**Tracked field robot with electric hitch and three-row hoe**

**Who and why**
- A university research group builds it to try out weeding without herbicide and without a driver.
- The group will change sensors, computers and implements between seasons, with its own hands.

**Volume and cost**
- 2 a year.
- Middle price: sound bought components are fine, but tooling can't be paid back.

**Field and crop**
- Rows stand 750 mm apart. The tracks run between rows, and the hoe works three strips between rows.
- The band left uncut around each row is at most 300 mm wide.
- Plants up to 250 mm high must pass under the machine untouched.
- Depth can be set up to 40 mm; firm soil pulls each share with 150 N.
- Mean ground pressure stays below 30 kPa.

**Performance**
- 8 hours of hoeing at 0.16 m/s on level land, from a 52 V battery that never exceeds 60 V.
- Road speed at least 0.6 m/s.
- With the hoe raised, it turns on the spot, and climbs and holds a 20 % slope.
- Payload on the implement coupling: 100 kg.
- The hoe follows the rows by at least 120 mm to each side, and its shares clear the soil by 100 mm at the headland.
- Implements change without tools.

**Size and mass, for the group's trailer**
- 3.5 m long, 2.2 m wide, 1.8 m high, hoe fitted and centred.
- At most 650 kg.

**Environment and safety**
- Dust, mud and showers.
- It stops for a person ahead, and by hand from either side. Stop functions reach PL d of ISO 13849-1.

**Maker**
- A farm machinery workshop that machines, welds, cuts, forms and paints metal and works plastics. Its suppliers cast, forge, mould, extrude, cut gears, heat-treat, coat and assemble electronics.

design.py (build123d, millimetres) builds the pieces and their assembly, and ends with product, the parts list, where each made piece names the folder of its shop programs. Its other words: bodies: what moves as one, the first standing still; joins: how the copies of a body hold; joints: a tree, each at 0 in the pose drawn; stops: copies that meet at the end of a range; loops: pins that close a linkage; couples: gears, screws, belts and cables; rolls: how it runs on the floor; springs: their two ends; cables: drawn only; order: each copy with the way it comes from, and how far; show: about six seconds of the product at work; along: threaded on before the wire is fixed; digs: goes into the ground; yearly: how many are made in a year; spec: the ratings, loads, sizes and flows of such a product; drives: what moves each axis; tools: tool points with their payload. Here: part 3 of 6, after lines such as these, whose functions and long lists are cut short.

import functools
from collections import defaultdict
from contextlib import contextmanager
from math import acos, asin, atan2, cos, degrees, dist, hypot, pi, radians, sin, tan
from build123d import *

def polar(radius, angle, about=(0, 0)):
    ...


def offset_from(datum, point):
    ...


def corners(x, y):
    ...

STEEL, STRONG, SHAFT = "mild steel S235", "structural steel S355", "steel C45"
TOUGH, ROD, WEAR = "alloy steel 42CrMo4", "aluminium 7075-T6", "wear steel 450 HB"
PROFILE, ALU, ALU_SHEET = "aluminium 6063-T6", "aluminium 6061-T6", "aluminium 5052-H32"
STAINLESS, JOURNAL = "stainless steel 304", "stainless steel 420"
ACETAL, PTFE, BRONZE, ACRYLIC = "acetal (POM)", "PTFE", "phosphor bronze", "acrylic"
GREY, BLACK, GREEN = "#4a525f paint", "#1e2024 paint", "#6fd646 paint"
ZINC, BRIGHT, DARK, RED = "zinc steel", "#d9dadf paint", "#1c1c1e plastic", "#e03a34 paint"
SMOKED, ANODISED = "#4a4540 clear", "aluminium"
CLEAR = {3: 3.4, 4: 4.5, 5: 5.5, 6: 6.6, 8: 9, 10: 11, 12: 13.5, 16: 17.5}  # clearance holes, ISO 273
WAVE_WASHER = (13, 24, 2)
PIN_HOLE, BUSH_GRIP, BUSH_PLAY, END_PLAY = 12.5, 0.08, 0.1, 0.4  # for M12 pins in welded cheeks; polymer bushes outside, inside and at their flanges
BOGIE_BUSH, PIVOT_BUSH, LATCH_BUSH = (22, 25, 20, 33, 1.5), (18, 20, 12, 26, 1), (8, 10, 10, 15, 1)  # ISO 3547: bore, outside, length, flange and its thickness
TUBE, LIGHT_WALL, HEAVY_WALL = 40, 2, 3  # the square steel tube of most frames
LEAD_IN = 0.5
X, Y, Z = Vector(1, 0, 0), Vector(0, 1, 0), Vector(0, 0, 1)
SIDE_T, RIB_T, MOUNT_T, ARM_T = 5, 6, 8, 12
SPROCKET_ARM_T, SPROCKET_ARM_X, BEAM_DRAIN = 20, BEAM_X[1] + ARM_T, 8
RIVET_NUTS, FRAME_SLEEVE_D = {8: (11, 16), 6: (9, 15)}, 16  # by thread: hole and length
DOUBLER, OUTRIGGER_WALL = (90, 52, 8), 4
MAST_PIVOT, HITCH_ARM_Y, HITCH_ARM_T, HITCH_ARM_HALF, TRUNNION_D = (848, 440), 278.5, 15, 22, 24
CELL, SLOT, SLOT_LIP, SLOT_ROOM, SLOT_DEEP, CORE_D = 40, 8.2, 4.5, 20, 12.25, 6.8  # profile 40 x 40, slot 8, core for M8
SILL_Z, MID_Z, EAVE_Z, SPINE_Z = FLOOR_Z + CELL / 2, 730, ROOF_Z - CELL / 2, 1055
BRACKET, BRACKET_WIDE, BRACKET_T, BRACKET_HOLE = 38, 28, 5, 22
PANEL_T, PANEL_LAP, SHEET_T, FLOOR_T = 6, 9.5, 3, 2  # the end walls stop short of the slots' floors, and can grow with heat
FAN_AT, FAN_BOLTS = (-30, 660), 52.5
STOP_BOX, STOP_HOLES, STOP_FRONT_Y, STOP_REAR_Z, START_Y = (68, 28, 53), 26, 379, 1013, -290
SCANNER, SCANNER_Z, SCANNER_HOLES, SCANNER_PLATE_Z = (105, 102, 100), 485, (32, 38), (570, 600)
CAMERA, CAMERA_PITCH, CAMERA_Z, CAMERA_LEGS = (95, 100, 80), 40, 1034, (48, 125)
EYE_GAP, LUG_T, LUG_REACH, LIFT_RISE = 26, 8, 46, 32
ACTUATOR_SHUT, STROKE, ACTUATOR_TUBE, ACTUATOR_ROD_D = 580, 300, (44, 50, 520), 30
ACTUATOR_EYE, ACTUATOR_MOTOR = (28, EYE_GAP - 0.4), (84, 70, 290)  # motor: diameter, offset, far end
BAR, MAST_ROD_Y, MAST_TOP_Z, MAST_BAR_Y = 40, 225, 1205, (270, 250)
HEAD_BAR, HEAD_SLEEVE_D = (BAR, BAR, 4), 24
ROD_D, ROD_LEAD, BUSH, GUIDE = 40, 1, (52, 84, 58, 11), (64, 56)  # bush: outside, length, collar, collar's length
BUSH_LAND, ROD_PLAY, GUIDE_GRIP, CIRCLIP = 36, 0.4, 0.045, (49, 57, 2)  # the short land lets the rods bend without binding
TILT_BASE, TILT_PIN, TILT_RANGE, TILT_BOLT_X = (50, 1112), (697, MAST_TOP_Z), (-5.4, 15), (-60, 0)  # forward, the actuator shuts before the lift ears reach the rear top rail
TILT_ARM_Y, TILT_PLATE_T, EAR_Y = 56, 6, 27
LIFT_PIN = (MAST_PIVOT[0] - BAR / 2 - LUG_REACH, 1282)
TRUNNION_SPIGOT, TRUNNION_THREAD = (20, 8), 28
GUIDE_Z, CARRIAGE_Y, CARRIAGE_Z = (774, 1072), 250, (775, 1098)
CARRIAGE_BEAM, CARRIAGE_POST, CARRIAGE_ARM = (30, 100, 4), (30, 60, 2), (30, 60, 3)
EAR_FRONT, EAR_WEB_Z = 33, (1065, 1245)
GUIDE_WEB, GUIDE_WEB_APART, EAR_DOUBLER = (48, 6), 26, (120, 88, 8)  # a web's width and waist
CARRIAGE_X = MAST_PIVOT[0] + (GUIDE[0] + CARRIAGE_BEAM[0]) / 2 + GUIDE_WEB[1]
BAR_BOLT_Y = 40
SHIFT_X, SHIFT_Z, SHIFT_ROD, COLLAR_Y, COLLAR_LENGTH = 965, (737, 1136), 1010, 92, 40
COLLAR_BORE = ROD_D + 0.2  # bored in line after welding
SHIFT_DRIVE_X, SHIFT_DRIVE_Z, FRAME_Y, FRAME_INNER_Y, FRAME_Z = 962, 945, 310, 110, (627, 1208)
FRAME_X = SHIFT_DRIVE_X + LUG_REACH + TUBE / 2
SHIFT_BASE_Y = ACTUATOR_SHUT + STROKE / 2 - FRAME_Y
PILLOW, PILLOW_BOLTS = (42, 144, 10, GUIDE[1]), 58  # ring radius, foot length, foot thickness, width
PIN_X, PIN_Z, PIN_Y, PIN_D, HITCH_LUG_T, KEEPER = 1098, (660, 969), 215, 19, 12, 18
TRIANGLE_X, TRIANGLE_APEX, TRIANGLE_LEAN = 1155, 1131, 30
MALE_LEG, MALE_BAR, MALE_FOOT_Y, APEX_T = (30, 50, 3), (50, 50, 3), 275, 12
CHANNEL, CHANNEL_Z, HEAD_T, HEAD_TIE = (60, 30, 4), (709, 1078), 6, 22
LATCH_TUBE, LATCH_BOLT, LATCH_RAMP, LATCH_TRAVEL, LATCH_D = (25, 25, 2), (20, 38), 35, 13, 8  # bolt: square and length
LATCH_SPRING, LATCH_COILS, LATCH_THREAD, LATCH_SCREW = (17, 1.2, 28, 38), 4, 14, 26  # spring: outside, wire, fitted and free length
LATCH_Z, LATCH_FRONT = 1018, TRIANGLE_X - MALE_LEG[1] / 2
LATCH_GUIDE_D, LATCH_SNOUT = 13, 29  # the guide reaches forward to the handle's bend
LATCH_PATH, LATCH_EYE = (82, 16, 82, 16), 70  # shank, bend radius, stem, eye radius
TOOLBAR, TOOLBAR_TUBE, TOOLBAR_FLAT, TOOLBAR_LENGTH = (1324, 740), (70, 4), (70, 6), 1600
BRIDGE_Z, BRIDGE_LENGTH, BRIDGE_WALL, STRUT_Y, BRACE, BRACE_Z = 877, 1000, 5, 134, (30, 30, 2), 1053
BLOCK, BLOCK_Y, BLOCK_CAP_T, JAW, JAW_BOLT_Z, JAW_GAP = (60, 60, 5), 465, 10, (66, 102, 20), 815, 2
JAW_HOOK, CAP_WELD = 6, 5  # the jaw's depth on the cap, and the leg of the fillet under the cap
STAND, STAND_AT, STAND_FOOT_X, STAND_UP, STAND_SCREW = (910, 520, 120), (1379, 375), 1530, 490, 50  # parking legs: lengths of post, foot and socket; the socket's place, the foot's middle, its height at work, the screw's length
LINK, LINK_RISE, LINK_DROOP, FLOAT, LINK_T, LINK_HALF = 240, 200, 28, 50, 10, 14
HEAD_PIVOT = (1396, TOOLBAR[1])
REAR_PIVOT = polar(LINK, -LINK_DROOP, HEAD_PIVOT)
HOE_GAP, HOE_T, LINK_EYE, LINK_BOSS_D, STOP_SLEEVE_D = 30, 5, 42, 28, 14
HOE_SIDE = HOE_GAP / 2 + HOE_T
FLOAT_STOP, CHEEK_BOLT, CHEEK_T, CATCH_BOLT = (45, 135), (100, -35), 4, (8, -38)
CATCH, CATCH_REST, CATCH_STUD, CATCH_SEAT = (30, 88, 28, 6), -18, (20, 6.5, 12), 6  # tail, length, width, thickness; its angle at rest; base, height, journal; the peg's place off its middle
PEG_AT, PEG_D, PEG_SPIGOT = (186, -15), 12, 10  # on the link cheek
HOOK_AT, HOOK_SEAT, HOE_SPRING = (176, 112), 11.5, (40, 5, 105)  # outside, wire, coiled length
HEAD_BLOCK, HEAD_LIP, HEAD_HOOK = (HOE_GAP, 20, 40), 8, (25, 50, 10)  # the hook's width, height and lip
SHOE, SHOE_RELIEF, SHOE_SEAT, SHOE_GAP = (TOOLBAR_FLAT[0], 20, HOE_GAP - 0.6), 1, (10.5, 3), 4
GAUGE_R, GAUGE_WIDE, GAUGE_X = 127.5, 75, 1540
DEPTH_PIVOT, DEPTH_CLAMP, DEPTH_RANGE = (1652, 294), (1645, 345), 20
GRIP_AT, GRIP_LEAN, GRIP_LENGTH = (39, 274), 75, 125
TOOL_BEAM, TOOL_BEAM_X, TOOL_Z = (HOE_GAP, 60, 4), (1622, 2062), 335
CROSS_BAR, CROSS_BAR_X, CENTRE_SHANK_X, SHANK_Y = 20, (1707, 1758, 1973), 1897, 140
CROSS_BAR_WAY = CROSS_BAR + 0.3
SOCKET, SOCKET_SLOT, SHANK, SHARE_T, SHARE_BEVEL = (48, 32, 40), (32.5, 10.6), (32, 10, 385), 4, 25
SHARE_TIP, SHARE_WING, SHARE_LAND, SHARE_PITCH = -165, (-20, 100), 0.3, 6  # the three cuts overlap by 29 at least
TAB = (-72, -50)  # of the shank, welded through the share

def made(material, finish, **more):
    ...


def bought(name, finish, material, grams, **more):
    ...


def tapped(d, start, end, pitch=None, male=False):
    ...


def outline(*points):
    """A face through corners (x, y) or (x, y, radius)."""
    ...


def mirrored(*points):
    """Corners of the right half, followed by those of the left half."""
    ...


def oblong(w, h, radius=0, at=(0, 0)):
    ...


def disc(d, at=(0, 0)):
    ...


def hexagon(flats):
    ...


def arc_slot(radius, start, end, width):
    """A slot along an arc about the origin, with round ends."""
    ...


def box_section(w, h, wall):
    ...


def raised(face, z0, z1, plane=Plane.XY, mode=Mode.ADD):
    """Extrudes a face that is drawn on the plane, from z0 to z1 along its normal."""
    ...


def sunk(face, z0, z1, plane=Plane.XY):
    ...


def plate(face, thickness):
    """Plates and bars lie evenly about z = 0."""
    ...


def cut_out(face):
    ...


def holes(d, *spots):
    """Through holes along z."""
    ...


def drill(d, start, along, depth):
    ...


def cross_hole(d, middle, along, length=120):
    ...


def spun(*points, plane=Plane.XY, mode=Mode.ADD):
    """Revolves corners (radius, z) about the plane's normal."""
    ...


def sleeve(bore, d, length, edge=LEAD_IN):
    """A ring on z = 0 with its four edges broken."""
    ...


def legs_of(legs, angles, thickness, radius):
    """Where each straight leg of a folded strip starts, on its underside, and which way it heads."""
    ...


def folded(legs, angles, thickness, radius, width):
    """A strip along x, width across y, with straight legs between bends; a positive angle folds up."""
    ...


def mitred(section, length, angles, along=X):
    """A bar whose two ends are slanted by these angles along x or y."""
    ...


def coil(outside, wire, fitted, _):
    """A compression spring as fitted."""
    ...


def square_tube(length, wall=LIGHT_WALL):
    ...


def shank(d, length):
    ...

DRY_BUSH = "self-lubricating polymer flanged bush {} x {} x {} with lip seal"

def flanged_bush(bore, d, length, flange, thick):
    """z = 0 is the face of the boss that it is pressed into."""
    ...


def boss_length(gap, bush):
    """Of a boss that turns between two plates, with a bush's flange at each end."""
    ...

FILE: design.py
@bought("gland lock nut M20 x 1.5", DARK, "PA6", 2, threads=[tapped(20, (0, 0, 0), (0, 0, 6), 1.5)])
def make_gland_nut():
    with BuildPart() as nut:
        raised(hexagon(26), 0, 6)
        holes(20, (0, 0))
    return nut.part


@bought("axial fan 120 x 25, 12 V 4 W, with filter", DARK, "PBT-GF30", 170)
def make_fan():
    with BuildPart() as fan:
        raised(oblong(120, 120, 7), 0, 25)
        holes(116, (0, 0))
        raised(disc(42), 2, 25)
        for k in range(7):
            raised(oblong(44, 3, at=(38, 0)).rotate(Axis.Z, k * 360 / 7), 3, 24)
        holes(CLEAR[4], *corners(FAN_BOLTS, FAN_BOLTS))
    return fan.part


def button_case(wide, low, high):
    """A layer of a button's box, with wells for its two screws."""
    raised(oblong(STOP_BOX[0], wide, 6), low, high)
    for end in (-1, 1):
        holes(CLEAR[6], (end * STOP_HOLES, 0))
        sunk(disc(12, (end * STOP_HOLES, 0)), BRACKET_T, 80)


STOP_BUTTON = "emergency stop button 22 mm in a box, two break contacts 24 V 6 A"


@bought(STOP_BUTTON, "#dcdcdc plastic", "PC", 90)
def make_stop_box_base():
    with BuildPart() as base:
        button_case(STOP_BOX[0], 0, STOP_BOX[1])
    return base.part


@bought(STOP_BUTTON, "#f2cf1d plastic", "PC", 70)
def make_stop_box_lid():
    with BuildPart() as lid:
        button_case(STOP_BOX[0], *STOP_BOX[1:])
        raised(disc(28), STOP_BOX[2], STOP_BOX[2] + 10)
        for spot in corners(STOP_HOLES, STOP_HOLES):  # the lid's own screws
            sunk(disc(8, spot) - disc(6, spot), STOP_BOX[2] - 3, STOP_BOX[2])
            sunk(oblong(8, 1.2, at=spot), STOP_BOX[2] - 1.5, STOP_BOX[2])
    return lid.part


@bought(STOP_BUTTON, "#e8383c plastic", "PA6", 20)
def make_stop_mushroom():
    with BuildPart() as button:
        spun((0, 0), (14, 0), (14, 10), (19, 13), (19, 22, 4), (0, 24))
    return button.part


@bought("radio receiver 12 V 1 W with a restart contact, in a box, for a coded hand transmitter", "#59606a plastic", "PC", 110)
def make_restart_box():
    """The operator restarts the robot from outside the scanner's field; the cap on top is its aerial."""
    with BuildPart() as box:
        button_case(50, 0, STOP_BOX[2])
        raised(disc(28), STOP_BOX[2], STOP_BOX[2] + 9)
    return box.part


GNSS = "satellite antenna 170 mm, 5 V, on a 5/8 inch adapter with M8 stud"


@bought(GNSS, "white plastic", "ASA", 500)
def make_antenna_dome():
    with BuildPart() as dome:
        spun((0, 24), (44, 24, 6), (76, 58), (85, 62), (85, 76, 6), (45, 102, 110), (0, 102))
    return dome.part


@bought(GNSS, "blackened steel", "steel", 80, threads=[tapped(8, (0, 0, 0), (0, 0, -16), male=True)])
def make_antenna_adapter():
    with BuildPart() as adapter:
        shank(8, 16)
        raised(hexagon(22), 0, 24)
    return adapter.part


@made(STEEL, GREY)
def make_aerial_plate():
    with BuildPart() as base:
        plate(oblong(130, 90, 6), SHEET_T)
        holes(CLEAR[6], (-52, 0), (52, 0))
    return base.part


AERIAL = "radio whip aerial on a magnet foot"


@bought(AERIAL, DARK, "ferrite magnet", 220, threads=[tapped(6, (0, 0, 18), (0, 0, 6))])
def make_aerial_magnet():
    with BuildPart() as foot:
        spun((0, 0), (42, 0), (42, 8), (16, 18), (3, 18), (3, 6), (0, 6))
    return foot.part


@bought(AERIAL, DARK, "steel", 70, threads=[tapped(6, (0, 0, 18), (0, 0, 9), male=True)])
def make_whip_aerial():
    with BuildPart() as aerial:
        spun((0, 9), (3, 9), (3, 18), (16, 18), (14, 46), (6, 52), (6, 110), (7.5, 110), (7.5, 155), (5, 155), (5, 370), (1.8, 385), (1.8, 512), (0, 512))
        for z in range(56, 106, 6):  # the coils of its spring foot
            raised(disc(15), z, z + 3)
    return aerial.part


LASER = "outdoor safety laser scanner 270 degrees, PL d, with two pulse-tested field outputs (OSSD) and relay monitoring (EDM), 12 V 10 W"


@bought(LASER, "#d8d0bd paint", "aluminium", 950, threads=[tapped(5, (0, y, z), (-10, y, z)) for y, z in corners(*SCANNER_HOLES)])
def make_scanner_case():
    """x = 0 is its back."""
    deep, wide, high = SCANNER
    plan = lambda inset: outline((-inset, inset - wide / 2, 5), (-inset, wide / 2 - inset, 5), (inset - deep, wide / 2 - inset, 45), (inset - deep, inset - wide / 2, 45))
    with BuildPart() as case:
        plate(plan(0), high)
        sunk(plan(-1) - plan(1), high / 2 - 7, high / 2 - 6)  # the seam of its plug cover
        for side in (-1, 1):
            for x in (-14, -54):
                drill(9, (x, side * wide / 2, 14 - high / 2), Y * -side, 3)
        for y in (-25, 0, 25):
            raised(disc(16, (-40, y)), high / 2, high / 2 + 22)
        for y, z in corners(*SCANNER_HOLES):
            drill(5, (0, y, z), -X, 10)
    return case.part


@bought(LASER, DARK, "PC", 150)
def make_scanner_hood():
    with BuildPart() as hood:
        spun((0, 0), (38, 0), (48, 36), (48, 52, 6), (0, 52))
    return hood.part


@made(ALU, "aluminium")
def make_scanner_plate():
    top = SCANNER_PLATE_Z[1] - SCANNER_Z + 15
    with BuildPart() as mount:
        plate(outline(*mirrored((48, -52, 6), (48, 52, 6), (19, 60, 6), (19, top, 6))), BRACKET_T)
        holes(CLEAR[5], *corners(*SCANNER_HOLES))
        holes(CLEAR[6], *((0, z - SCANNER_Z) for z in SCANNER_PLATE_Z))
    return mount.part


ROW_CAMERA = "crop row camera with Ethernet, 12 V 8 W"


@bought(ROW_CAMERA, DARK, "PC", 600, threads=[tapped(6, (x, 0, 0), (x, 0, 10)) for x in (-20, 20)])
def make_camera_case():
    """It looks along x; z = 0 is its underside."""
    long, wide, high = CAMERA
    with BuildPart() as case:
        raised(oblong(wide, high, 18, (0, high / 2)), -long / 2, long / 2 - 14, Plane.YZ)
        fillet(case.edges().group_by(Axis.X)[0], 14)
        raised(oblong(wide - 26, high - 30, 8, (0, high / 2)), long / 2 - 15, long / 2 - 4, Plane.YZ)
        for x in (-20, 20):
            drill(6, (x, 0, 0), Z, 10)
    return case.part


@bought(ROW_CAMERA, "#c4c4c0 paint", "aluminium", 140)
def make_camera_bezel():
    long, wide, high = CAMERA
    with BuildPart() as bezel:
        raised(oblong(wide, high, 18, (0, high / 2)), long / 2 - 14, long / 2, Plane.YZ)
        sunk(oblong(wide - 26, high - 30, 8, (0, high / 2)), 0, long, Plane.YZ)
    return bezel.part


CAMERA_BEND, CAMERA_RADIUS, CAMERA_ALONG = 90 - CAMERA_PITCH, 4, 92
CAMERA_RUN = legs_of(CAMERA_LEGS, (CAMERA_BEND,), SHEET_T, CAMERA_RADIUS)[1]
CAMERA_FOOT = (10, 30)


def camera_point(along, lift):
    x, z = polar(lift, CAMERA_BEND + 90, polar(along, CAMERA_BEND, CAMERA_RUN[0]))
    return Vector(x, 0, z)


@made(STAINLESS, "stainless steel")
def make_camera_bracket():
    with BuildPart() as bracket:
        folded(CAMERA_LEGS, (CAMERA_BEND,), SHEET_T, CAMERA_RADIUS, BRACKET)
        holes(CLEAR[6], *((x, 0) for x in CAMERA_FOOT))
        for along in (-20, 20):
            cross_hole(CLEAR[6], camera_point(CAMERA_ALONG + along, 0), (camera_point(0, 1) - camera_point(0, 0)), 10)
    return bracket.part


# ================================================================ hitch
ACTUATOR = "linear actuator 24 V 13 A with lead screw, brake, end switches and CAN, 300 stroke, geared for 1700, 2600 or 4500 N"


def actuator_eye():
    """Its pin lies along y."""
    raised(disc(ACTUATOR_EYE[0]), -ACTUATOR_EYE[1] / 2, ACTUATOR_EYE[1] / 2, Plane.XZ)
    cross_hole(12.2, (0, 0, 0), Y)


@bought(ACTUATOR, BRIGHT, "aluminium", 1700)
def make_actuator_tube():
    """z runs from the rear pin toward the rod."""
    wide, start, end = ACTUATOR_TUBE
    with BuildPart() as tube:
        raised(oblong(wide, wide, 7), start, end)
        raised(oblong(wide + 4, wide + 4, 7), 80, 100)
        raised(disc(22), 5, start)
        actuator_eye()
        drill(ACTUATOR_ROD_D + 0.1, (0, 0, end), -Z, end - 120)
        sunk(oblong(wide + 2, wide + 2) - oblong(wide - 2, wide - 2, 6), end - 9, end - 8)  # the seam of the end cap
    return tube.part


ACTUATOR_SEAMS = (101, 108)  # between the cover, the gear plate and the motor's can


@bought(ACTUATOR, "#3a393c paint", "aluminium", 3000)
def make_actuator_housing():
    """The motor lies toward x."""
    d, offset, end = ACTUATOR_MOTOR
    with BuildPart() as housing:
        raised(outline((-27, -30, 12), (offset, -d / 2 + 2), (offset, d / 2 - 2), (-27, 30, 12)), 56, 125)
        spun((0, 68), (d / 2 - 12, 68, 10), (d / 2, 92, 10), (d / 2, end, 7), (0, end), plane=Plane((offset, 0, 0)))
        core = outline((-26, -29, 11), (offset, -d / 2 + 3), (offset, d / 2 - 3), (-26, 29, 11)) + disc(d - 2, (offset, 0))
        for z in ACTUATOR_SEAMS:
            sunk(disc(3 * d) - core, z, z + 1)
        for spot in (polar(d / 2 - 8, angle, (offset, 0)) for angle in (-80, -27, 27, 80)):  # the cover's screws
            sunk(disc(10, spot), 60, 88)
            raised(disc(7, spot) - hexagon(3).moved(Pos(*spot)), 84, 88)
        raised(oblong(30, 40, at=(30, 0)), end - 16, end - 4)
        raised(oblong(12, d - 30, at=(28, 0)), 120, end - 10)
        raised(disc(16, (offset - 22, 0)), end, end + 22)
        sunk(oblong(ACTUATOR_TUBE[0], ACTUATOR_TUBE[0], 7), 0, end)
        sunk(oblong(ACTUATOR_TUBE[0] + 4, ACTUATOR_TUBE[0] + 4, 7), 80, 100)
    return housing.part


@bought(ACTUATOR, "stainless steel", "stainless steel 304", 1300)
def make_actuator_rod():
    with BuildPart() as rod:
        spun((0, -5), (9, -5), (9, -46), (ACTUATOR_ROD_D / 2, -46), (ACTUATOR_ROD_D / 2, 122 - ACTUATOR_SHUT), (0, 122 - ACTUATOR_SHUT))
        actuator_eye()
    return rod.part


def lug(reach, wide, thick, hole):
    """A round-ended lug about its hole; its root lies toward x."""
    plate(outline((reach, -wide / 2), (reach, wide / 2), (-wide / 2, wide / 2, wide / 2), (-wide / 2, -wide / 2, wide / 2)), thick)
    holes(hole, (0, 0))


@made(STEEL, GREY)
def make_actuator_lug():
    with BuildPart() as ear:
        lug(LUG_REACH, 36, LUG_T, PIN_HOLE)
    return ear.part


@made(STEEL, GREY)
def make_lift_lug():
    """Drawn about the lift actuator's lower pin."""
    with BuildPart() as ear:
        plate(outline((LUG_REACH, -LIFT_RISE - BAR / 2), (LUG_REACH, BAR / 2 - LIFT_RISE), (10, 18, 17), (-18, 18, 17), (-18, -16, 17)), LUG_T)
        holes(PIN_HOLE, (0, 0))
    return ear.part


@made(STEEL, GREY)
def make_mast_foot_bar():
    with BuildPart() as bar:
        plate(oblong(BAR, BAR), 2 * MAST_BAR_Y[0])
        for end in (-1, 1):
            cross_hole(CLEAR[16], (0, 0, end * MAST_ROD_Y), Y)
            cross_hole(CLEAR[8], (0, 0, end * BAR_BOLT_Y), X)
            r, deep = TRUNNION_SPIGOT[0] / 2, TRUNNION_SPIGOT[1]
            spun((0, 0), (r, 0), (r, deep), (0, deep + 0.6 * r), plane=Plane(Z * (end * MAST_BAR_Y[0]), z_dir=Z * -end), mode=Mode.SUBTRACT)
            drill(12, (0, 0, end * MAST_BAR_Y[0]), Z * -end, TRUNNION_THREAD)
    return bar.part


@made(STEEL, GREY)
def make_mast_head_bar():
    with BuildPart() as bar:
        plate(box_section(*HEAD_BAR), 2 * MAST_BAR_Y[1])
        for end in (-1, 1):
            cross_hole(HEAD_SLEEVE_D, (0, 0, end * MAST_ROD_Y), Y)
            cross_hole(CLEAR[8], (0, 0, end * BAR_BOLT_Y), X)
    return bar.part


@made(STEEL, GREY)
def make_head_cap():
    with BuildPart() as cap:
        plate(oblong(BAR - 2, BAR - 2, 10), SHEET_T)
    return cap.part


@made(STEEL, GREY)
def make_head_sleeve():
    with BuildPart() as crush:
        sleeve(CLEAR[16], HEAD_SLEEVE_D - 0.2, BAR)
    return crush.part


@made(STEEL, GREY)
def make_tilt_arm():
    with BuildPart() as arm:
        lug(MAST_PIVOT[0] - BAR / 2 - TILT_PIN[0], 36, LUG_T, PIN_HOLE)
    return arm.part


@made(STEEL, GREY)
def make_tilt_bracket():
    """Drawn about the actuator's rear pin."""
    low = SPINE_Z - TILT_BASE[1]
    with BuildPart() as cheek:
        plate(outline((20, low - 18, 4), (20, 21, 10), (-30, 21, 10), (-78, low + 18, 10), (-78, low - 18, 4)), TILT_PLATE_T)
        holes(PIN_HOLE, (0, 0))
        holes(CLEAR[8], *((x, low) for x in TILT_BOLT_X))
    return cheek.part


@made(STEEL, ZINC)
def make_bracket_spacer():
    with BuildPart() as spacer:
        sleeve(PIN_HOLE, 20, (CELL - EYE_GAP) / 2)
    return spacer.part


@made(STEEL, ZINC)
def make_tilt_spacer():
    with BuildPart() as spacer:
        sleeve(PIN_HOLE, 20, TILT_ARM_Y - (LUG_T + EYE_GAP) / 2)
    return spacer.part


@made(STEEL, ZINC)
def make_lift_spacer():
    with BuildPart() as spacer:
        sleeve(PIN_HOLE, 20, EAR_Y - (LUG_T + EYE_GAP) / 2)
    return spacer.part


TRUNNION_LENGTH = HITCH_ARM_Y + HITCH_ARM_T / 2 + 0.5 - MAST_BAR_Y[0]
GREASE_GROOVE = (TRUNNION_D - 1.6, TRUNNION_D - 0.2, *(HITCH_ARM_Y - MAST_BAR_Y[0] + end * 1.5 for end in (-1, 1)))  # inside, outside, from, to

@made(BRONZE, "bronze")
def make_trunnion():
    r, spigot, deep = (TRUNNION_D - 0.2) / 2, (TRUNNION_SPIGOT[0] - 0.05) / 2, TRUNNION_SPIGOT[1] - 0.5
    with BuildPart() as pin:
        spun((6.25, -deep), (spigot - LEAD_IN, -deep), (spigot, LEAD_IN - deep), (spigot, 0), (r - LEAD_IN, 0), (r, LEAD_IN),
             (r, TRUNNION_LENGTH), (16, TRUNNION_LENGTH), (16, TRUNNION_LENGTH + 3), (15, TRUNNION_LENGTH + 4), (6.25, TRUNNION_LENGTH + 4))
        sunk(disc(TRUNNION_D) - disc(GREASE_GROOVE[0]), *GREASE_GROOVE[2:])
    return pin.part


MAST_ROD_Z = (MAST_PIVOT[1] + BAR / 2, MAST_TOP_Z - BAR / 2)


@made(ROD, ANODISED)
def make_mast_rod():
    length = MAST_ROD_Z[1] - MAST_ROD_Z[0]
    with BuildPart() as rod:
        plate(disc(ROD_D), length)
        chamfer(rod.edges().filter_by(GeomType.CIRCLE), ROD_LEAD)
        for end in (-1, 1):
            drill(16, (0, 0, end * length / 2), Z * -end, 35)
    return rod.part


@made(ROD, ANODISED)
def make_shift_rod():
    with BuildPart() as rod:
        plate(disc(ROD_D), SHIFT_ROD)
        chamfer(rod.edges().filter_by(GeomType.CIRCLE), ROD_LEAD)
    return rod.part


CIRCLIP_Z = (-GUIDE[1] - 0.2 - CIRCLIP[2] - 0.15, -GUIDE[1] - 0.2)  # groove for DIN 471 52 x 2


@made(PTFE, "#3f7d62 plastic")
def make_guide_bush():
    """Filled PTFE, on which the side shift needs some 600 N under full draught. z = 0 is the shoulder of its collar."""
    d, length, collar, high = BUSH
    bore, r, middle = (ROD_D + ROD_PLAY) / 2, d / 2 + GUIDE_GRIP, -GUIDE[1] / 2
    with BuildPart() as bush:
        spun((bore + 1, high - length), (r - 1, high - length), (r, high - length + 2), (r, 0), (collar / 2, 0), (collar / 2, high - 1), (collar / 2 - 1, high), (bore + 1, high),
             (bore, middle + BUSH_LAND / 2), (bore, middle - BUSH_LAND / 2))
        sunk(disc(collar) - disc(CIRCLIP[0]), *CIRCLIP_Z)
    return bush.part


@bought("circlip DIN 471 52 x 2", "blackened steel", "spring steel", 10)
def make_retaining_ring():
    inside, outside, thick = CIRCLIP
    with BuildPart() as ring:
        raised(disc(outside) - disc(inside), 0, thick)
        cut_out(oblong(outside, 5, at=(-outside / 2, 0)))
    return ring.part


@made(STRONG, GREY)
def make_guide_sleeve():
    with BuildPart() as ring:
        sleeve(BUSH[0], *GUIDE, 1)
    return ring.part


@made(STRONG, GREY)
def make_rod_collar():
    with BuildPart() as ring:
        sleeve(COLLAR_BORE, GUIDE[0], COLLAR_LENGTH, 1)
        drill(8, (GUIDE[0] / 2, 0, COLLAR_LENGTH / 2), -X, GUIDE[0] / 2)
    return ring.part


CARRIAGE_ARM_Y = (CARRIAGE_Y, SHIFT_BASE_Y + 26)


@made(STEEL, GREY)
def make_collar_web():
    """Drawn about the upper shift rod; it spans the beam's face from wall to wall."""
    face, middle, half = CARRIAGE_X + CARRIAGE_BEAM[0] / 2 - SHIFT_X, CARRIAGE_Z[1] - SHIFT_Z[1], CARRIAGE_BEAM[1] / 2 - 1.5 * CARRIAGE_BEAM[2]
    with BuildPart() as web:
        plate(outline((face, middle + half), (face, middle - half), (face + 8, middle - half), (-10, -38), (-10, middle + half)), ARM_T)
        holes(GUIDE[0], (0, 0))
    return web.part


@made(STRONG, GREY)
def make_guide_web():
    """Drawn about the mast rod; two of them saddle a guide sleeve on the beam's face."""
    face = GUIDE[0] / 2 + GUIDE_WEB[1]
    with BuildPart() as web:
        plate(oblong(face, GUIDE_WEB[0], at=(face / 2, 0)), RIB_T)
        holes(GUIDE[0], (0, 0))
    return web.part


@made(STRONG, GREY)
def make_ear_doubler():
    """It leads the lift ears' moment past the beam's face into its upper and lower walls."""
    with BuildPart() as doubler:
        plate(oblong(*EAR_DOUBLER[:2], 4), EAR_DOUBLER[2])
    return doubler.part


@made(STRONG, GREY)
def make_carriage_beam():
    with BuildPart() as beam:
        plate(box_section(*CARRIAGE_BEAM), 2 * CARRIAGE_Y)
    return beam.part


@made(STEEL, GREY)
def make_carriage_post():
    with BuildPart() as post:
        plate(box_section(*CARRIAGE_POST), CARRIAGE_Z[1] - CARRIAGE_Z[0] - CARRIAGE_BEAM[1])
    return post.part


@made(STEEL, GREY)
def make_carriage_arm():
    """As wide as the post, so that their walls run on into each other."""
    with BuildPart() as arm:
        plate(box_section(*CARRIAGE_ARM), CARRIAGE_ARM_Y[1] - CARRIAGE_ARM_Y[0])
    return arm.part


@made(STRONG, GREY)
def make_lift_ear():
    """Drawn about the lift actuator's upper pin."""
    back = CARRIAGE_X - CARRIAGE_BEAM[0] / 2 - EAR_DOUBLER[2] - LIFT_PIN[0]
    with BuildPart() as ear:
        plate(outline((-EAR_FRONT, -227, 4), (back, -227), (back, -169), (26, -169, 10), (26, 20, 20), (-16, 20, 20), (-EAR_FRONT, -22, 10)), LUG_T)
        holes(PIN_HOLE, (0, 0), (0, -55))
    return ear.part


@made(STEEL, GREY)
def make_ear_web():
    """It closes the lift ears at the front."""
    with BuildPart() as web:
        plate(oblong(2 * EAR_Y - LUG_T, EAR_WEB_Z[1] - EAR_WEB_Z[0]), SIDE_T)
    return web.part


@made(ALU, GREEN)
def make_pillow_block():
    """Drawn about the shift rod; its foot lies toward x."""
    r, long, thick, wide = PILLOW
    foot = FRAME_X - TUBE / 2 - SHIFT_X
    with BuildPart() as block:
        plate(outline((foot, -long / 2), (foot, long / 2), (foot - thick, long / 2), (foot - thick, 38, 10.5), (0, r + 3, 40), (-r, r - 14, 30), (-r, 14 - r, 30), (0, -r - 3, 40), (foot - thick, -38, 10.5), (foot - thick, -long / 2)), wide)
        holes(BUSH[0], (0, 0))
        for end in (-1, 1):
            drill(CLEAR[10], (foot, end * PILLOW_BOLTS, 0), -X, thick + 1)
    return block.part


@made(STEEL, GREY)
def make_frame_upright():
    with BuildPart() as tube:
        square_tube(FRAME_Z[1] - FRAME_Z[0])
        for z in SHIFT_Z:
            for end in (-1, 1):
                cross_hole(FRAME_SLEEVE_D, (0, 0, z + end * PILLOW_BOLTS - sum(FRAME_Z) / 2), X)
    return tube.part


@made(STEEL, GREY)
def make_frame_sleeve():
    with BuildPart() as crush:
        sleeve(CLEAR[10], FRAME_SLEEVE_D - 0.2, TUBE)
    return crush.part


@made(STEEL, GREY)
def make_frame_bar():
    with BuildPart() as tube:
        square_tube(2 * FRAME_Y - TUBE)
    return tube.part


@made(STEEL, GREY)
def make_frame_stud():
    with BuildPart() as tube:
        square_tube(FRAME_Z[1] - FRAME_Z[0] - 2 * TUBE)
    return tube.part


@made(STEEL, GREY)
def make_frame_mid_bar():
    with BuildPart() as tube:
        square_tube(2 * FRAME_INNER_Y - TUBE)
    return tube.part


@made(STEEL, GREY)
def make_frame_lug():
    with BuildPart() as ear:
        lug(PIN_X - FRAME_X - TUBE / 2, MALE_BAR[1], HITCH_LUG_T, PIN_D + 0.4)
    return ear.part


@made(STEEL, GREEN)
def make_triangle_lug():
    with BuildPart() as ear:
        lug(TRIANGLE_X - MALE_BAR[0] / 2 - PIN_X, MALE_BAR[1], HITCH_LUG_T, PIN_D + 0.4)
        holes(6, (0, -KEEPER))
    return ear.part


PIN_GRIP = 2 * HITCH_LUG_T + 1


@made(STRONG, ZINC)
def make_hitch_pin():
    """Category 1 top link pin; z = 0 is the face of its lug."""
    with BuildPart() as pin:
        spun((0, 5), (PIN_D / 2, 5), (PIN_D / 2, -PIN_GRIP - 3), (PIN_D / 2 - 2, -PIN_GRIP - 7), (0, -PIN_GRIP - 7))
    return pin.part


@made(STEEL, ZINC)
def make_pin_flag():
    with BuildPart() as flag:
        plate(oblong(32, 90, 3, (0, -10)), SIDE_T)
        holes(PIN_D + 0.3, (0, 0))
        holes(CLEAR[6], (0, -KEEPER), (0, -45))
    return flag.part


LEAN_COS, LEAN_SIN, LEAN_TAN = (f(radians(TRIANGLE_LEAN)) for f in (cos, sin, tan))
MALE_APEX = TRIANGLE_APEX - MALE_LEG[0] / 2 / LEAN_SIN  # where the legs' axes would meet
MALE_RUN = (APEX_T / 2 / LEAN_SIN, (MALE_APEX - PIN_Z[0] - MALE_BAR[1] / 2) / LEAN_COS)
TIE_LENGTH = 2 * (TRIANGLE_APEX - MALE_LEG[0] / LEAN_SIN - PIN_Z[1]) * LEAN_TAN
FEMALE_APEX = TRIANGLE_APEX + CHANNEL[2] / LEAN_SIN
FEMALE_RUN = tuple((FEMALE_APEX - z) / LEAN_COS for z in CHANNEL_Z[::-1])
MALE_CUTS, TIE_CUTS, FEMALE_CUTS = (TRIANGLE_LEAN, TRIANGLE_LEAN - 90), (TRIANGLE_LEAN, -TRIANGLE_LEAN), (TRIANGLE_LEAN, TRIANGLE_LEAN)


@made(STEEL, GREEN)
def make_triangle_leg():
    with BuildPart() as leg:
        mitred(box_section(*MALE_LEG), MALE_RUN[1] - MALE_RUN[0], MALE_CUTS)
    return leg.part


@made(STEEL, GREEN)
def make_triangle_foot_bar():
    with BuildPart() as bar:
        plate(box_section(*MALE_BAR), 2 * MALE_FOOT_Y)
    return bar.part


@made(STEEL, GREEN)
def make_triangle_tie():
    with BuildPart() as bar:
        mitred(box_section(*MALE_BAR), TIE_LENGTH, TIE_CUTS)
    return bar.part


APEX_Z = (LATCH_Z + LATCH_TUBE[1] / 2, TRIANGLE_APEX - 8)


@made(STEEL, GREEN)
def make_apex_plate():
    with BuildPart() as apex:
        plate(oblong(MALE_LEG[1], APEX_Z[1] - APEX_Z[0], 2), APEX_T)
        drill(6, (-MALE_LEG[1] / 2, LATCH_Z + LATCH_SCREW - sum(APEX_Z) / 2, 0), X, 14)
    return apex.part


@made(STEEL, GREY)
def make_headstock_channel():
    wide, deep, wall = CHANNEL
    with BuildPart() as leg:
        mitred(outline(*mirrored((wide / 2, 0), (wide / 2, deep), (wide / 2 - wall, deep), (wide / 2 - wall, wall))), FEMALE_RUN[1] - FEMALE_RUN[0], FEMALE_CUTS, Y)
    return leg.part


def headstock_face(low):
    """A plate across the channels, from that height to their tops; drawn in y and z about the latch."""
    edge = lambda z: ((FEMALE_APEX - z) * LEAN_TAN - 6, z - LATCH_Z, 3)
    plate(outline(*mirrored(edge(low), edge(CHANNEL_Z[1]))), HEAD_T)


@made(STRONG, GREY)
def make_headstock_plate():
    """Its lower edge runs down the latch bolt's ramp, and the bolt then springs into its window."""
    with BuildPart() as head:
        headstock_face(LATCH_Z - 32)
        cut_out(oblong(LATCH_BOLT[0] + 4, LATCH_BOLT[0] + 2, 1))
    return head.part


@made(STEEL, GREY)
def make_headstock_tie():
    with BuildPart() as tie:
        headstock_face(CHANNEL_Z[1] - HEAD_TIE)
    return tie.part


@made(STEEL, GREEN)
def make_latch_tube():
    with BuildPart() as tube:
        plate(box_section(*LATCH_TUBE), MALE_LEG[1])
    return tube.part


LATCH_BOLT_CUT = LATCH_BOLT[1] - LATCH_BOLT[0] / 2 * tan(radians(LATCH_RAMP))  # its length along the middle


@made(SHAFT, ZINC, threads=[tapped(LATCH_D, (0, 0, -LATCH_BOLT_CUT / 2), (0, 0, LATCH_THREAD + 2 - LATCH_BOLT_CUT / 2))])
def make_latch_bolt():
    """z runs toward its nose, whose ramp faces away from x."""
    with BuildPart() as bolt:
        mitred(oblong(LATCH_BOLT[0], LATCH_BOLT[0]), LATCH_BOLT_CUT, (0, LATCH_RAMP))
        drill(LATCH_D, (0, 0, -LATCH_BOLT_CUT / 2), Z, LATCH_THREAD + 2)
    return bolt.part


@made("spring steel", ZINC)
def make_latch_spring():
    with BuildPart() as spring:
        coil(*LATCH_SPRING)
    return spring.part


@made(STEEL, GREEN)
def make_latch_guide():
    """Its front end holds the handle's bush, 80 from the tube's far end, so that a pull at the eye doesn't cock the bolt; its rear end stops the bolt."""
    with BuildPart() as guide:
        sleeve(LATCH_BUSH[1], LATCH_GUIDE_D, LATCH_SNOUT + LATCH_SPRING[2] - LATCH_TRAVEL, 0.3)
    return guide.part


@bought(DRY_BUSH.format(*LATCH_BUSH), DARK, "PA6", 0.5)
def make_latch_bush():
    with BuildPart() as bush:
        flanged_bush(LATCH_D + BUSH_PLAY, *LATCH_BUSH[1:])
    return bush.part


@bought("spring pin ISO 8752 3 x 16", "blackened steel", "spring steel", 0.6)
def make_latch_stop():
    with BuildPart() as pin:
        sleeve(1.8, 3, 16, 0.2)  # as fitted; it is 3.3 across when free
    return pin.part


LATCH_STOP_AT = LATCH_THREAD + LATCH_SPRING[2] + LATCH_SNOUT + LATCH_BUSH[4] + 1.5  # from the handle's tip


@made(STAINLESS, GREEN, threads=[tapped(LATCH_D, (0, 0, 0), (LATCH_THREAD + 2, 0, 0), male=True)])
def make_latch_pin():
    """The handle that draws the latch bolt; it starts at its threaded tip and runs along x."""
    shank_length, bend, stem, eye = LATCH_PATH
    with BuildPart() as pin:
        with BuildLine(Plane.XZ):
            start = Line((0, 0), (shank_length, 0))
            turn = JernArc(start @ 1, start % 1, bend, 90)
            rise = Line(turn @ 1, turn @ 1 + (turn % 1) * stem)
            crown = JernArc(rise @ 1, rise % 1, eye, 180)
            fall = Line(crown @ 1, crown @ 1 + (crown % 1) * eye)
            JernArc(fall @ 1, fall % 1, eye, LATCH_EYE)
        with BuildSketch(Plane.YZ):
            Circle(LATCH_D / 2)
        sweep()
        cross_hole(3, (LATCH_STOP_AT, 0, 0), Y)
    return pin.part


@made(STEEL, GREEN)
def make_latch_flag():
    """It closes the latch tube, and is the spring's seat."""
    with BuildPart() as flag:
        plate(oblong(24, LATCH_SCREW + 22, 3, (0, LATCH_SCREW / 2)), CHEEK_T)
        holes(LATCH_GUIDE_D + 0.3, (0, 0))
        holes(CLEAR[6], (0, LATCH_SCREW))
    return flag.part


# ================================================================ toolbar
TOOLBAR_TOP = TOOLBAR[1] + TOOLBAR_TUBE[0] / 2 + TOOLBAR_FLAT[1]
STRUT_X = (TRIANGLE_X + CHANNEL[0] / 2, TOOLBAR[0] - TUBE / 2)
BRACE_ENDS = ((STRUT_X[0] + HEAD_T, BRACE_Z), (TOOLBAR[0], BRIDGE_Z + TUBE / 2))
BRACE_SLOPE = degrees(atan2(BRACE_ENDS[0][1] - BRACE_ENDS[1][1], BRACE_ENDS[1][0] - BRACE_ENDS[0][0]))
BRACE_LENGTH, BRACE_CUTS = dist(*BRACE_ENDS), (-BRACE_SLOPE, 90 - BRACE_SLOPE)


@made(STRONG, GREY)
def make_headstock_strut():
    with BuildPart() as tube:
        square_tube(STRUT_X[1] - STRUT_X[0], HEAVY_WALL)
    return tube.part


@made(STEEL, GREY)
def make_headstock_brace():
    with BuildPart() as tube:
        mitred(box_section(*BRACE), BRACE_LENGTH, BRACE_CUTS)
    return tube.part


@made(STRONG, GREY)
def make_headstock_bridge():
    """The hoe's draught twists it at its open ends, which its thick wall keeps square."""
    with BuildPart() as tube:
        square_tube(BRIDGE_LENGTH, BRIDGE_WALL)
    return tube.part


@made(STRONG, GREY)
def make_stand_plate():
    """It holds the socket off the bridge, so that the post passes behind the toolbar."""
    with BuildPart() as spacer:
        plate(oblong(TUBE, TUBE, 2), HITCH_ARM_T)
    return spacer.part


@made(STRONG, GREY)
def make_stand_socket():
    with BuildPart() as socket:
        square_tube(STAND[2], OUTRIGGER_WALL)
        drill(CLEAR[8], (0, -TUBE / 2, 0), Y, OUTRIGGER_WALL + 1)
    return socket.part


@made(STEEL, GREEN)
def make_stand_post():
    """The screw goes through its upper hole when the hoe is parked, and through its lower one at work, and bears on the wall behind."""
    with BuildPart() as post:
        plate(box_section(*BRACE), STAND[0])
        for lift in (0, STAND_UP):
            drill(8.5, (0, -BRACE[1] / 2, BRIDGE_Z - lift - BRACE[1] - STAND[0] / 2), Y, BRACE[2] + 1)
        cross_hole(BEAM_DRAIN, (0, 0, 10 - STAND[0] / 2), Y)  # drain
    return post.part


@made(STEEL, GREEN)
def make_stand_foot():
    with BuildPart() as foot:
        plate(box_section(*BRACE), STAND[1])
    return foot.part


@bought("star grip screw M8 x 50", DARK, "steel", 60, threads=[tapped(8, (0, 0, 0), (0, 0, 2 - STAND_SCREW), male=True)])
def make_stand_screw():
    """z = 0 is the underside of its grip."""
    with BuildPart() as screw:
        spun((0, 0), (4, 0), (4, 2 - STAND_SCREW), (2.5, -STAND_SCREW), (0, -STAND_SCREW))
        raised(disc(20), 0, 10)
        raised(disc(40), 10, 26)
        holes(14, *(polar(24, 72 * k) for k in range(5)))
    return screw.part


BLOCK_Z = (TOOLBAR_TOP, BRIDGE_Z - TUBE / 2 - BLOCK_CAP_T)


@made(STRONG, GREY)
def make_clamp_block():
    with BuildPart() as block:
        plate(box_section(*BLOCK), BLOCK_Z[1] - BLOCK_Z[0])
        cross_hole(CLEAR[12], (0, 0, JAW_BOLT_Z - sum(BLOCK_Z) / 2), X)
    return block.part


@made(STRONG, GREY)
def make_clamp_cap():
    """It is welded all round to the block and along both corners of the bridge, and carries the hoe's moment between them."""
    with BuildPart() as cap:
        plate(oblong(BLOCK[0] + 2 * (JAW_GAP + JAW_HOOK), TOOLBAR_FLAT[0], 2), BLOCK_CAP_T)
    return cap.part


JAW_FACE = BLOCK[0] / 2 + JAW_GAP
JAW_REACH = TOOLBAR_FLAT[0] / 2 - JAW_FACE
JAW_GROOVE = (BLOCK_CAP_T + CAP_WELD + 1, JAW_HOOK, BLOCK_Z[1] + (BLOCK_CAP_T - CAP_WELD - 1) / 2 - JAW_BOLT_Z)  # width, depth, place
JAW_VEE = (JAW_REACH + 4, TOOLBAR_TOP - TOOLBAR_FLAT[1] + 4 - JAW_BOLT_Z)  # depth and place


@made(STRONG, GREY)
def make_clamp_jaw():
    """Drawn about its bolt. It hooks on top of the cap and stands clear of the block and its weld; the lower flank of its vee wedges the toolbar's flat up against the block."""
    (wide, high, thick), (deep, place) = JAW, JAW_VEE
    with BuildPart() as jaw:
        raised(oblong(wide, high, 3), -thick, 0)
        holes(CLEAR[12], (0, 0))
        sunk(oblong(wide + 10, JAW_GROOVE[0], at=(0, JAW_GROOVE[2])), -JAW_GROOVE[1], 0)
        sunk(outline((place - deep, 0), (place, -deep), (place + deep, 0)), -wide, wide, Plane.YZ)
    return jaw.part


@made(STRONG, "#3c434f paint")
def make_toolbar_tube():
    d, wall = TOOLBAR_TUBE
    with BuildPart() as tube:
        plate(disc(d) - disc(d - 2 * wall), TOOLBAR_LENGTH)
    return tube.part


@made(STRONG, GREY)
def make_toolbar_flat():
    with BuildPart() as flat:
        plate(oblong(*TOOLBAR_FLAT), TOOLBAR_LENGTH)
    return flat.part


# ================================================================ hoe unit
@made(STRONG, ZINC)
def make_head_plate():
    """Drawn about the upper pivot; its two hooks hang on the toolbar's lower flat."""
    bar, half, top = TOOLBAR[0] - HEAD_PIVOT[0], TOOLBAR_FLAT[0] / 2 + 1, -TOOLBAR_TUBE[0] / 2
    hook = [(half - 1, top + 20), (half - 1 - HEAD_LIP, top + 8), (half - 1 - HEAD_LIP, top), (half, top), (half, top - TOOLBAR_FLAT[1] - 1)]
    with BuildPart() as head:
        plate(outline((22, -224, 20), (22, 22, 21), (-17, 22, 15), (-26, top + 20, 3), *((bar + x, z) for x, z in hook), *((bar - x, z) for x, z in reversed(hook)),
                      (-126, top + 20, 8), (-129, -80, 25), (-28, -224, 25)), HOE_T)
        holes(PIN_HOLE, (0, 0), (0, -LINK_RISE))
        holes(10.5, polar(*FLOAT_STOP, (0, -LINK_RISE)))
        holes(HOE_T, *((13, -LINK_RISE / 2 + z) for z in (-60, -30, 30, 60)))
        cut_out(oblong(14, 32, 5, (-96, -66)))
    return head.part


@made(STEEL, ZINC)
def make_head_block():
    with BuildPart() as block:
        plate(oblong(*HEAD_BLOCK[:2]), HEAD_BLOCK[2])
        cross_hole(10, (0, 0, 0), Y)
    return block.part


@made(STRONG, ZINC)
def make_head_hook():
    """Welded between the head plates, it makes their front hooks one solid lip. x runs to the rear."""
    wide, high, lip = HEAD_HOOK
    with BuildPart() as hook:
        plate(oblong(wide, high), HOE_GAP)
        cut_out(oblong(2 * (HEAD_LIP + 1), high, at=(wide / 2, -lip)))
    return hook.part


@made(STRONG, ZINC)
def make_head_shoe():
    """The clamp screw presses its two ends under the flat's edges, right below the lips, so that tightening doesn't bend the flat."""
    long, high, wide = SHOE
    with BuildPart() as shoe:
        plate(oblong(long, high), wide)
        cut_out(oblong(long - 2 * HEAD_LIP, 2 * SHOE_RELIEF, at=(0, high / 2)))
        drill(SHOE_SEAT[0], (0, -high / 2, 0), Y, SHOE_SEAT[1])
    return shoe.part


def link_blank(notches, side):
    """A link along x, with seats for the spring's hook in its upper or lower edge."""
    plate(oblong(LINK, 2 * LINK_HALF, at=(LINK / 2, 0)), LINK_T)
    for x in (0, LINK):
        plate(disc(LINK_EYE, (x, 0)), LINK_T)
    holes(24, *((x, side * (HOOK_SEAT - HOE_SPRING[1] / 2 + 12)) for x in notches))


@made(STRONG, ZINC)
def make_upper_link():
    """The lug for the cheek's bolt stays clear of the spring's coil, also with the unit right up."""
    with BuildPart() as link:
        link_blank([HOOK_AT[0] - 28 * k for k in range(4)], 1)
        x, z = CHEEK_BOLT
        plate(outline((x - 40, -10), (x - 16, z - 13, 14), (x + 13, z - 13, 13), (x + 13, -10)), LINK_T)
        holes(LINK_BOSS_D + 0.3, (0, 0), (LINK, 0))
        holes(CLEAR[8], CHEEK_BOLT)
    return link.part


@made(STRONG, ZINC)
def make_lower_link():
    """The slot's ends meet the stop sleeve at both ends of the float."""
    radius, first = FLOAT_STOP[0], FLOAT_STOP[1] + LINK_DROOP
    spare = degrees(0.5 / radius)
    with BuildPart() as link:
        link_blank([HOOK_AT[1] + 28 * k for k in range(-1, 3)], -1)
        plate(outline((18, 0), (*polar(radius + 22, first - FLOAT - 22), 12), (*polar(radius + 26, first - FLOAT / 2), 50), (*polar(radius + 22, first + 22), 12), (0, -18)), LINK_T)
        holes(LINK_BOSS_D + 0.3, (0, 0), (LINK, 0))
        cut_out(arc_slot(radius, first - FLOAT + spare, first - spare, STOP_SLEEVE_D + 1))
    return link.part


LINK_BOSS = boss_length(HOE_GAP, PIVOT_BUSH)


@made(STRONG, ZINC)
def make_link_boss():
    """Welded through a link's eye from both sides, it fills the gap between the plates and guides the link sideways."""
    with BuildPart() as boss:
        sleeve(PIVOT_BUSH[1], LINK_BOSS_D, LINK_BOSS, 1)
    return boss.part


@bought(DRY_BUSH.format(*PIVOT_BUSH), DARK, "PA6", 1.5)
def make_pivot_bush():
    with BuildPart() as bush:
        flanged_bush(*PIVOT_BUSH)
    return bush.part


@made(JOURNAL, "stainless steel")
def make_pivot_sleeve():
    """The journal of a link, hardened and ground; a bolt clamps it between two plates."""
    with BuildPart() as journal:
        sleeve(PIN_HOLE, PIVOT_BUSH[0] - BUSH_PLAY, HOE_GAP, 0.3)
    return journal.part


@made(SHAFT, ZINC)
def make_lever_sleeve():
    """A strut between the leg plates, behind the depth lever's bolts."""
    with BuildPart() as strut:
        sleeve(PIN_HOLE, PIVOT_BUSH[0] - 0.15, HOE_GAP, 0.3)
    return strut.part


@made(SHAFT, ZINC)
def make_stop_sleeve():
    with BuildPart() as stop:
        sleeve(10.5, STOP_SLEEVE_D, HOE_GAP)
    return stop.part


@made(STRONG, ZINC)
def make_link_cheek():
    """It turns with the upper link, and carries the peg for the catch."""
    x, z = CHEEK_BOLT
    with BuildPart() as cheek:
        plate(outline((-19, -19, 18), (40, -17, 30), (x - 7, z - 25, 28), (x + 41, z - 21, 26), (160, -16, 12), (192, -34, 3), (208, -16, 3), (200, 3, 3), (24, 10, 20), (10, 19, 14), (-19, 19, 18)), CHEEK_T)
        holes(PIVOT_BUSH[0] + 0.3, (0, 0))
        holes(PEG_SPIGOT + 0.3, PEG_AT)
        holes(CLEAR[8], CHEEK_BOLT)
    return cheek.part


CHEEK_Y = HOE_SIDE + 0.5


@made(STEEL, ZINC)
def make_cheek_spacer():
    with BuildPart() as spacer:
        sleeve(8.5, 16, CHEEK_Y - LINK_T / 2)
    return spacer.part


@made(SHAFT, ZINC)
def make_cheek_collar():
    """The link cheek turns on it, under the head of the upper pivot's bolt."""
    with BuildPart() as collar:
        sleeve(PIN_HOLE, PIVOT_BUSH[0], CHEEK_T + 1, 0.3)
    return collar.part


CATCH_Y = HOE_SIDE + CATCH_STUD[1] + WAVE_WASHER[2]  # the catch lever's inner face


@made(STRONG, ZINC)
def make_catch_peg():
    """z = 0 is the cheek's outer face."""
    r, spigot, long = PEG_D / 2, PEG_SPIGOT / 2, CATCH_Y + CATCH[3] + 2 - CHEEK_Y - CHEEK_T
    with BuildPart() as peg:
        spun((0, 1 - CHEEK_T), (spigot - LEAD_IN, 1 - CHEEK_T), (spigot, 1 + LEAD_IN - CHEEK_T), (spigot, 0), (r, 0), (r, long - 1), (r - 1, long), (0, long))
    return peg.part


@made(SHAFT, ZINC)
def make_catch_stud():
    """Its bolt clamps it to the leg; the catch lever turns on it against a wave washer."""
    base, high, journal = CATCH_STUD
    end = high + WAVE_WASHER[2] + CATCH[3]
    with BuildPart() as stud:
        spun((4.25, 0), (base / 2 - LEAD_IN, 0), (base / 2, LEAD_IN), (base / 2, high), (journal / 2, high), (journal / 2, end - 0.3), (journal / 2 - 0.3, end), (4.25, end))
    return stud.part


def link_point(rise, along, across_link):
    """A point on the upper (rise 0) or the lower link, in side view."""
    return polar(across_link, 90 - LINK_DROOP, polar(along, -LINK_DROOP, (HEAD_PIVOT[0], HEAD_PIVOT[1] - rise)))


HOOKS = (link_point(LINK_RISE, HOOK_AT[1], -HOOK_SEAT), link_point(0, HOOK_AT[0], HOOK_SEAT))


@bought("tension spring 40 x 5 with hooks, 18 turns, free length 190", RED, "spring steel", 330)
def make_hoe_spring():
    """z runs from hook to hook; the hooks open toward x."""
    (outside, wire, coiled), length = HOE_SPRING, dist(*HOOKS)
    start, r, turns = 48, outside / 2, 18
    ridges = [(r - dip, start + coiled * (k + part) / turns) for k in range(turns) for dip, part in ((2.2, 0), (0, 0.3), (0, 0.7))]
    with BuildPart() as spring:
        spun(*ridges, (r - 2.2, start + coiled), (r - wire, start + coiled), (r - wire, start))
        for end, root, way in ((0, start + 4, 1), (length, start + coiled - 4, -1)):
            with BuildLine():
                FilletPolyline((2.7 - r, 0, root), (2.7 - r, 0, end), (10, 0, end), (10, 0, end + way * 9), radius=4)
            with BuildSketch(Plane((2.7 - r, 0, root))):
                Circle(wire / 2)
            sweep()
    return spring.part


@made(STRONG, ZINC)
def make_leg_plate():
    """Drawn about the rear upper pivot."""
    with BuildPart() as leg:
        plate(outline((26, 23, 24), (-26, 23, 24), (-31, -130, 200), (-19, -248, 200), (20, -358, 22), (70, -352, 22), (39, -205, 200), (26, -90, 200)), HOE_T)
        holes(PIN_HOLE, (0, 0), (0, -LINK_RISE), offset_from(REAR_PIVOT, DEPTH_PIVOT), offset_from(REAR_PIVOT, DEPTH_CLAMP))
        holes(CLEAR[8], CATCH_BOLT, (12, -100))
        holes(HOE_T, (-18, -70), (-19, -100), (-19, -130), (-8, -245), (2, -275))
    return leg.part


PEG_RAISED = offset_from(CATCH_BOLT, polar(PEG_AT[1], 90 + FLOAT - LINK_DROOP, polar(PEG_AT[0] - LINK, FLOAT - LINK_DROOP)))  # from the catch's pivot, with the unit right up
PEG_REACH, PEG_TURN = hypot(*PEG_RAISED), degrees(atan2(PEG_RAISED[1], PEG_RAISED[0])) - CATCH_REST
CATCH_RANGE = (PEG_TURN - 360 + degrees(asin((CATCH[2] + PEG_D) / 2 / PEG_REACH)), PEG_TURN - degrees(asin(CATCH_SEAT / PEG_REACH)))


@made(STRONG, ZINC)
def make_catch_lever():
    """Swung forward over the pivot, its notch drops on the peg and parks the raised unit."""
    tail, long, wide, thick = CATCH
    floor = degrees(asin(CATCH_SEAT / PEG_REACH) + 1 / PEG_REACH)
    with BuildPart() as catch:
        plate(outline((-tail, -wide / 2, 5), (long, -wide / 2, wide / 2), (long, wide / 2, wide / 2), (-tail, wide / 2, 5)), thick)
        cut_out(arc_slot(PEG_REACH, floor, floor + 30, PEG_D + 2))
        holes(CATCH_STUD[2] + 0.3, (0, 0))
    return catch.part


@made(STEEL, ZINC)
def make_tool_beam():
    middle = sum(TOOL_BEAM_X) / 2
    with BuildPart() as beam:
        plate(box_section(*TOOL_BEAM), TOOL_BEAM_X[1] - TOOL_BEAM_X[0])
        cross_hole(PIVOT_BUSH[0], (0, DEPTH_CLAMP[1] - TOOL_Z, DEPTH_CLAMP[0] - middle), X)
        for x in CROSS_BAR_X:
            sunk(oblong(CROSS_BAR_WAY, CROSS_BAR_WAY).rotate(Axis.Z, 45).moved(Pos(0, x - middle)), -30, 30, Plane.YZ)
            drill(CLEAR[8], (0, TOOL_BEAM[1] / 2, x - middle), -Y, 12)
    return beam.part


@bought("weld nut DIN 929 M8", ZINC, "steel", 5, threads=[tapped(8, (0, 0, 0), (0, 0, 6.5))])
def make_weld_nut():
    with BuildPart() as nut:
        raised(hexagon(14), 0, 6.5)
        holes(8, (0, 0))
    return nut.part


CROSS_BAR_LENGTH = SHANK_Y - SOCKET[1] / 2 + HOE_GAP / 2


@made(STEEL, ZINC)
def make_cross_bar():
    with BuildPart() as bar:
        plate(oblong(CROSS_BAR, CROSS_BAR), CROSS_BAR_LENGTH)
    return bar.part


@made(STEEL, ZINC)
def make_shank_socket():
    """The square ends of its slot take the draught's moment; the clamp screw, from y, only keeps the depth."""
    with BuildPart() as socket:
        plate(oblong(*SOCKET[:2]), SOCKET[2])
        cut_out(oblong(*SOCKET_SLOT))
        drill(10, (0, SOCKET[1] / 2, 0), -Y, SOCKET[1] / 2)
    return socket.part


def on_share(x, z):
    """A point of the share in side view; it stands on its tip, and so draws itself in."""
    return polar(z, 90 + SHARE_PITCH, polar(x - SHARE_TIP, SHARE_PITCH, (SHARE_TIP, 0)))


@made(STRONG, BLACK)
def make_hoe_shank():
    """Shank and share are one wearing part, which a single screw frees."""
    half, top = SHANK[0] / 2, SHANK[2]
    foot = [(-78, SHARE_T), (TAB[0], SHARE_T), (TAB[0], 0), (TAB[1], 0), (TAB[1], SHARE_T), (-28, SHARE_T)]
    with BuildPart() as stem:
        plate(outline((half, top, 2), (-half, top, 2), (-half, 82, 45), *(on_share(*point) for point in foot), (half, 68, 70)), SHANK[1])
    return stem.part


@made(WEAR, BLACK)
def make_sweep_share():
    x, y = SHARE_WING
    with BuildPart() as share:
        raised(outline((SHARE_TIP, 0), (x, -y), (x + 22, 8 - y, 3), (-40, -16, 8), (-18, -14, 3), (-18, 14, 3), (-40, 16, 8), (x + 22, y - 8, 3), (x, y)), 0, SHARE_T)
        cut_out(oblong(TAB[1] - TAB[0] + 0.6, SHANK[1] + 0.6, at=(sum(TAB) / 2, 0)))
        for side in (-1, 1):
            outward = Vector(-y, side * (x - SHARE_TIP), 0).normalized()
            split(bisect_by=Plane((SHARE_TIP, 0, SHARE_LAND), z_dir=Z + outward * tan(radians(SHARE_BEVEL))), keep=Keep.BOTTOM)
    return share.part


GAUGE_AXLE = offset_from(DEPTH_PIVOT, (GAUGE_X, GAUGE_R))
CLAMP_RADIUS, CLAMP_ANGLE = dist(DEPTH_PIVOT, DEPTH_CLAMP), degrees(atan2(*offset_from(DEPTH_PIVOT, DEPTH_CLAMP)[::-1]))
GRIP_BLADE = 24


@made(STRONG, ZINC)
def make_depth_lever():
    """Drawn about its pivot: the gauge wheel's arm below, the hand lever above."""
    blade = lambda along, side: polar(side * GRIP_BLADE / 2, GRIP_LEAN - 90, polar(along, GRIP_LEAN, GRIP_AT))
    (x, z), spare = GAUGE_AXLE, degrees(0.5 / CLAMP_RADIUS)
    with BuildPart() as lever:
        plate(outline((x + 8, z - 32, 19), (26, -8, 30), (24, 160, 200), blade(-20, 1), (*blade(GRIP_LENGTH - 20, 1), 5), (*blade(GRIP_LENGTH - 20, -1), 5), blade(-20, -1), (-5, 160, 200),
                      (-8, 78, 10), (-48, 62, 16), (-28, 6, 30), (x - 32, z - 4, 19)), LINK_T)
        holes(PIN_HOLE, (0, 0), GAUGE_AXLE)
        cut_out(arc_slot(CLAMP_RADIUS, CLAMP_ANGLE + spare, CLAMP_ANGLE + DEPTH_RANGE - spare, 13))
    return lever.part


@bought("vinyl lever grip for flat bar 24 x 10", "#e8383c plastic", "PVC", 45)
def make_lever_grip():
    with BuildPart() as grip:
        raised(oblong(32, 18, 7), 0, GRIP_LENGTH)
        fillet(grip.edges().group_by(Axis.Z)[-1], 6.5)
        sunk(oblong(GRIP_BLADE, LINK_T), 0, GRIP_LENGTH - 20)
    return grip.part


GAUGE_WHEEL, GAUGE_HUB = "gauge wheel 255 x 75 with flexing tyre and sealed bearings", 84


@bought(GAUGE_WHEEL, "black rubber", "rubber NR", 1100)
def make_gauge_tyre():
    """z = 0 is the face of the wheel's arm."""
    with BuildPart() as tyre:
        spun((104, 3), (GAUGE_R, 3, 14), (GAUGE_R, 3 + GAUGE_WIDE, 14), (104, 3 + GAUGE_WIDE))
        for z in (3 + GAUGE_WIDE / 2 + 16 * k for k in (-1, 0, 1)):
            sunk(disc(2 * GAUGE_R + 2) - disc(2 * GAUGE_R - 3), z - 1, z + 1)
    return tyre.part


@bought(GAUGE_WHEEL, RED, "steel", 1500)
def make_gauge_rim():
    middle = 3 + GAUGE_WIDE / 2
    half = [(26.1, 33), (34, 33, 4), (52, 14, 8), (86, 14, 6), (96, 35, 2), (104, 35)]
    with BuildPart() as rim:
        spun(*((r, middle + z, *e) for r, z, *e in half), *((r, middle - z, *e) for r, z, *e in reversed(half)))
        for k in range(5):
            raised(hexagon(11).moved(Pos(*polar(70, 72 * k + 36))), middle - 20, middle + 20)
    return rim.part


@bought(GAUGE_WHEEL, ZINC, "steel", 700)
def make_gauge_hub():
    with BuildPart() as hub:
        spun((6.25, 0), (14, 0), (14, 6), (26, 6), (26, GAUGE_HUB - 7, 2), (14, GAUGE_HUB - 7), (14, GAUGE_HUB), (6.25, GAUGE_HUB))
    return hub.part


# ================================================================ assembly helpers
places, bodies, joins = defaultdict(list), {"chassis": []}, []
joints, stops, loops, couples, drives, springs = [], [], [], [], [], []
order, in_body, TRAVEL = [], ["chassis"], 70
in_group = [order]


@contextmanager
def body(name):
    """What is put within moves as this body."""
    bodies.setdefault(name, [])
    in_body.append(name)
    yield name
    in_body.pop()


def step(copies, way=None, travel=None, **more):
    in_group[-1].append({"put": list(copies), **({"from": list(way), "travel": travel or TRAVEL} if way is not None else {}), **more})


@contextmanager
def group(name, way=None, travel=None, **more):
    """What is put within is built aside, and then comes from that way as one."""
    in_group.append([])
    yield
    steps = in_group.pop()
    in_group[-1].append({"group": name, "steps": steps})
    step(["@" + name], way, travel, **more)


def copy(name, at):
    places[name].append(at)
    bodies[in_body[-1]].append(f"{name}-{len(places[name])}")
    return bodies[in_body[-1]][-1]
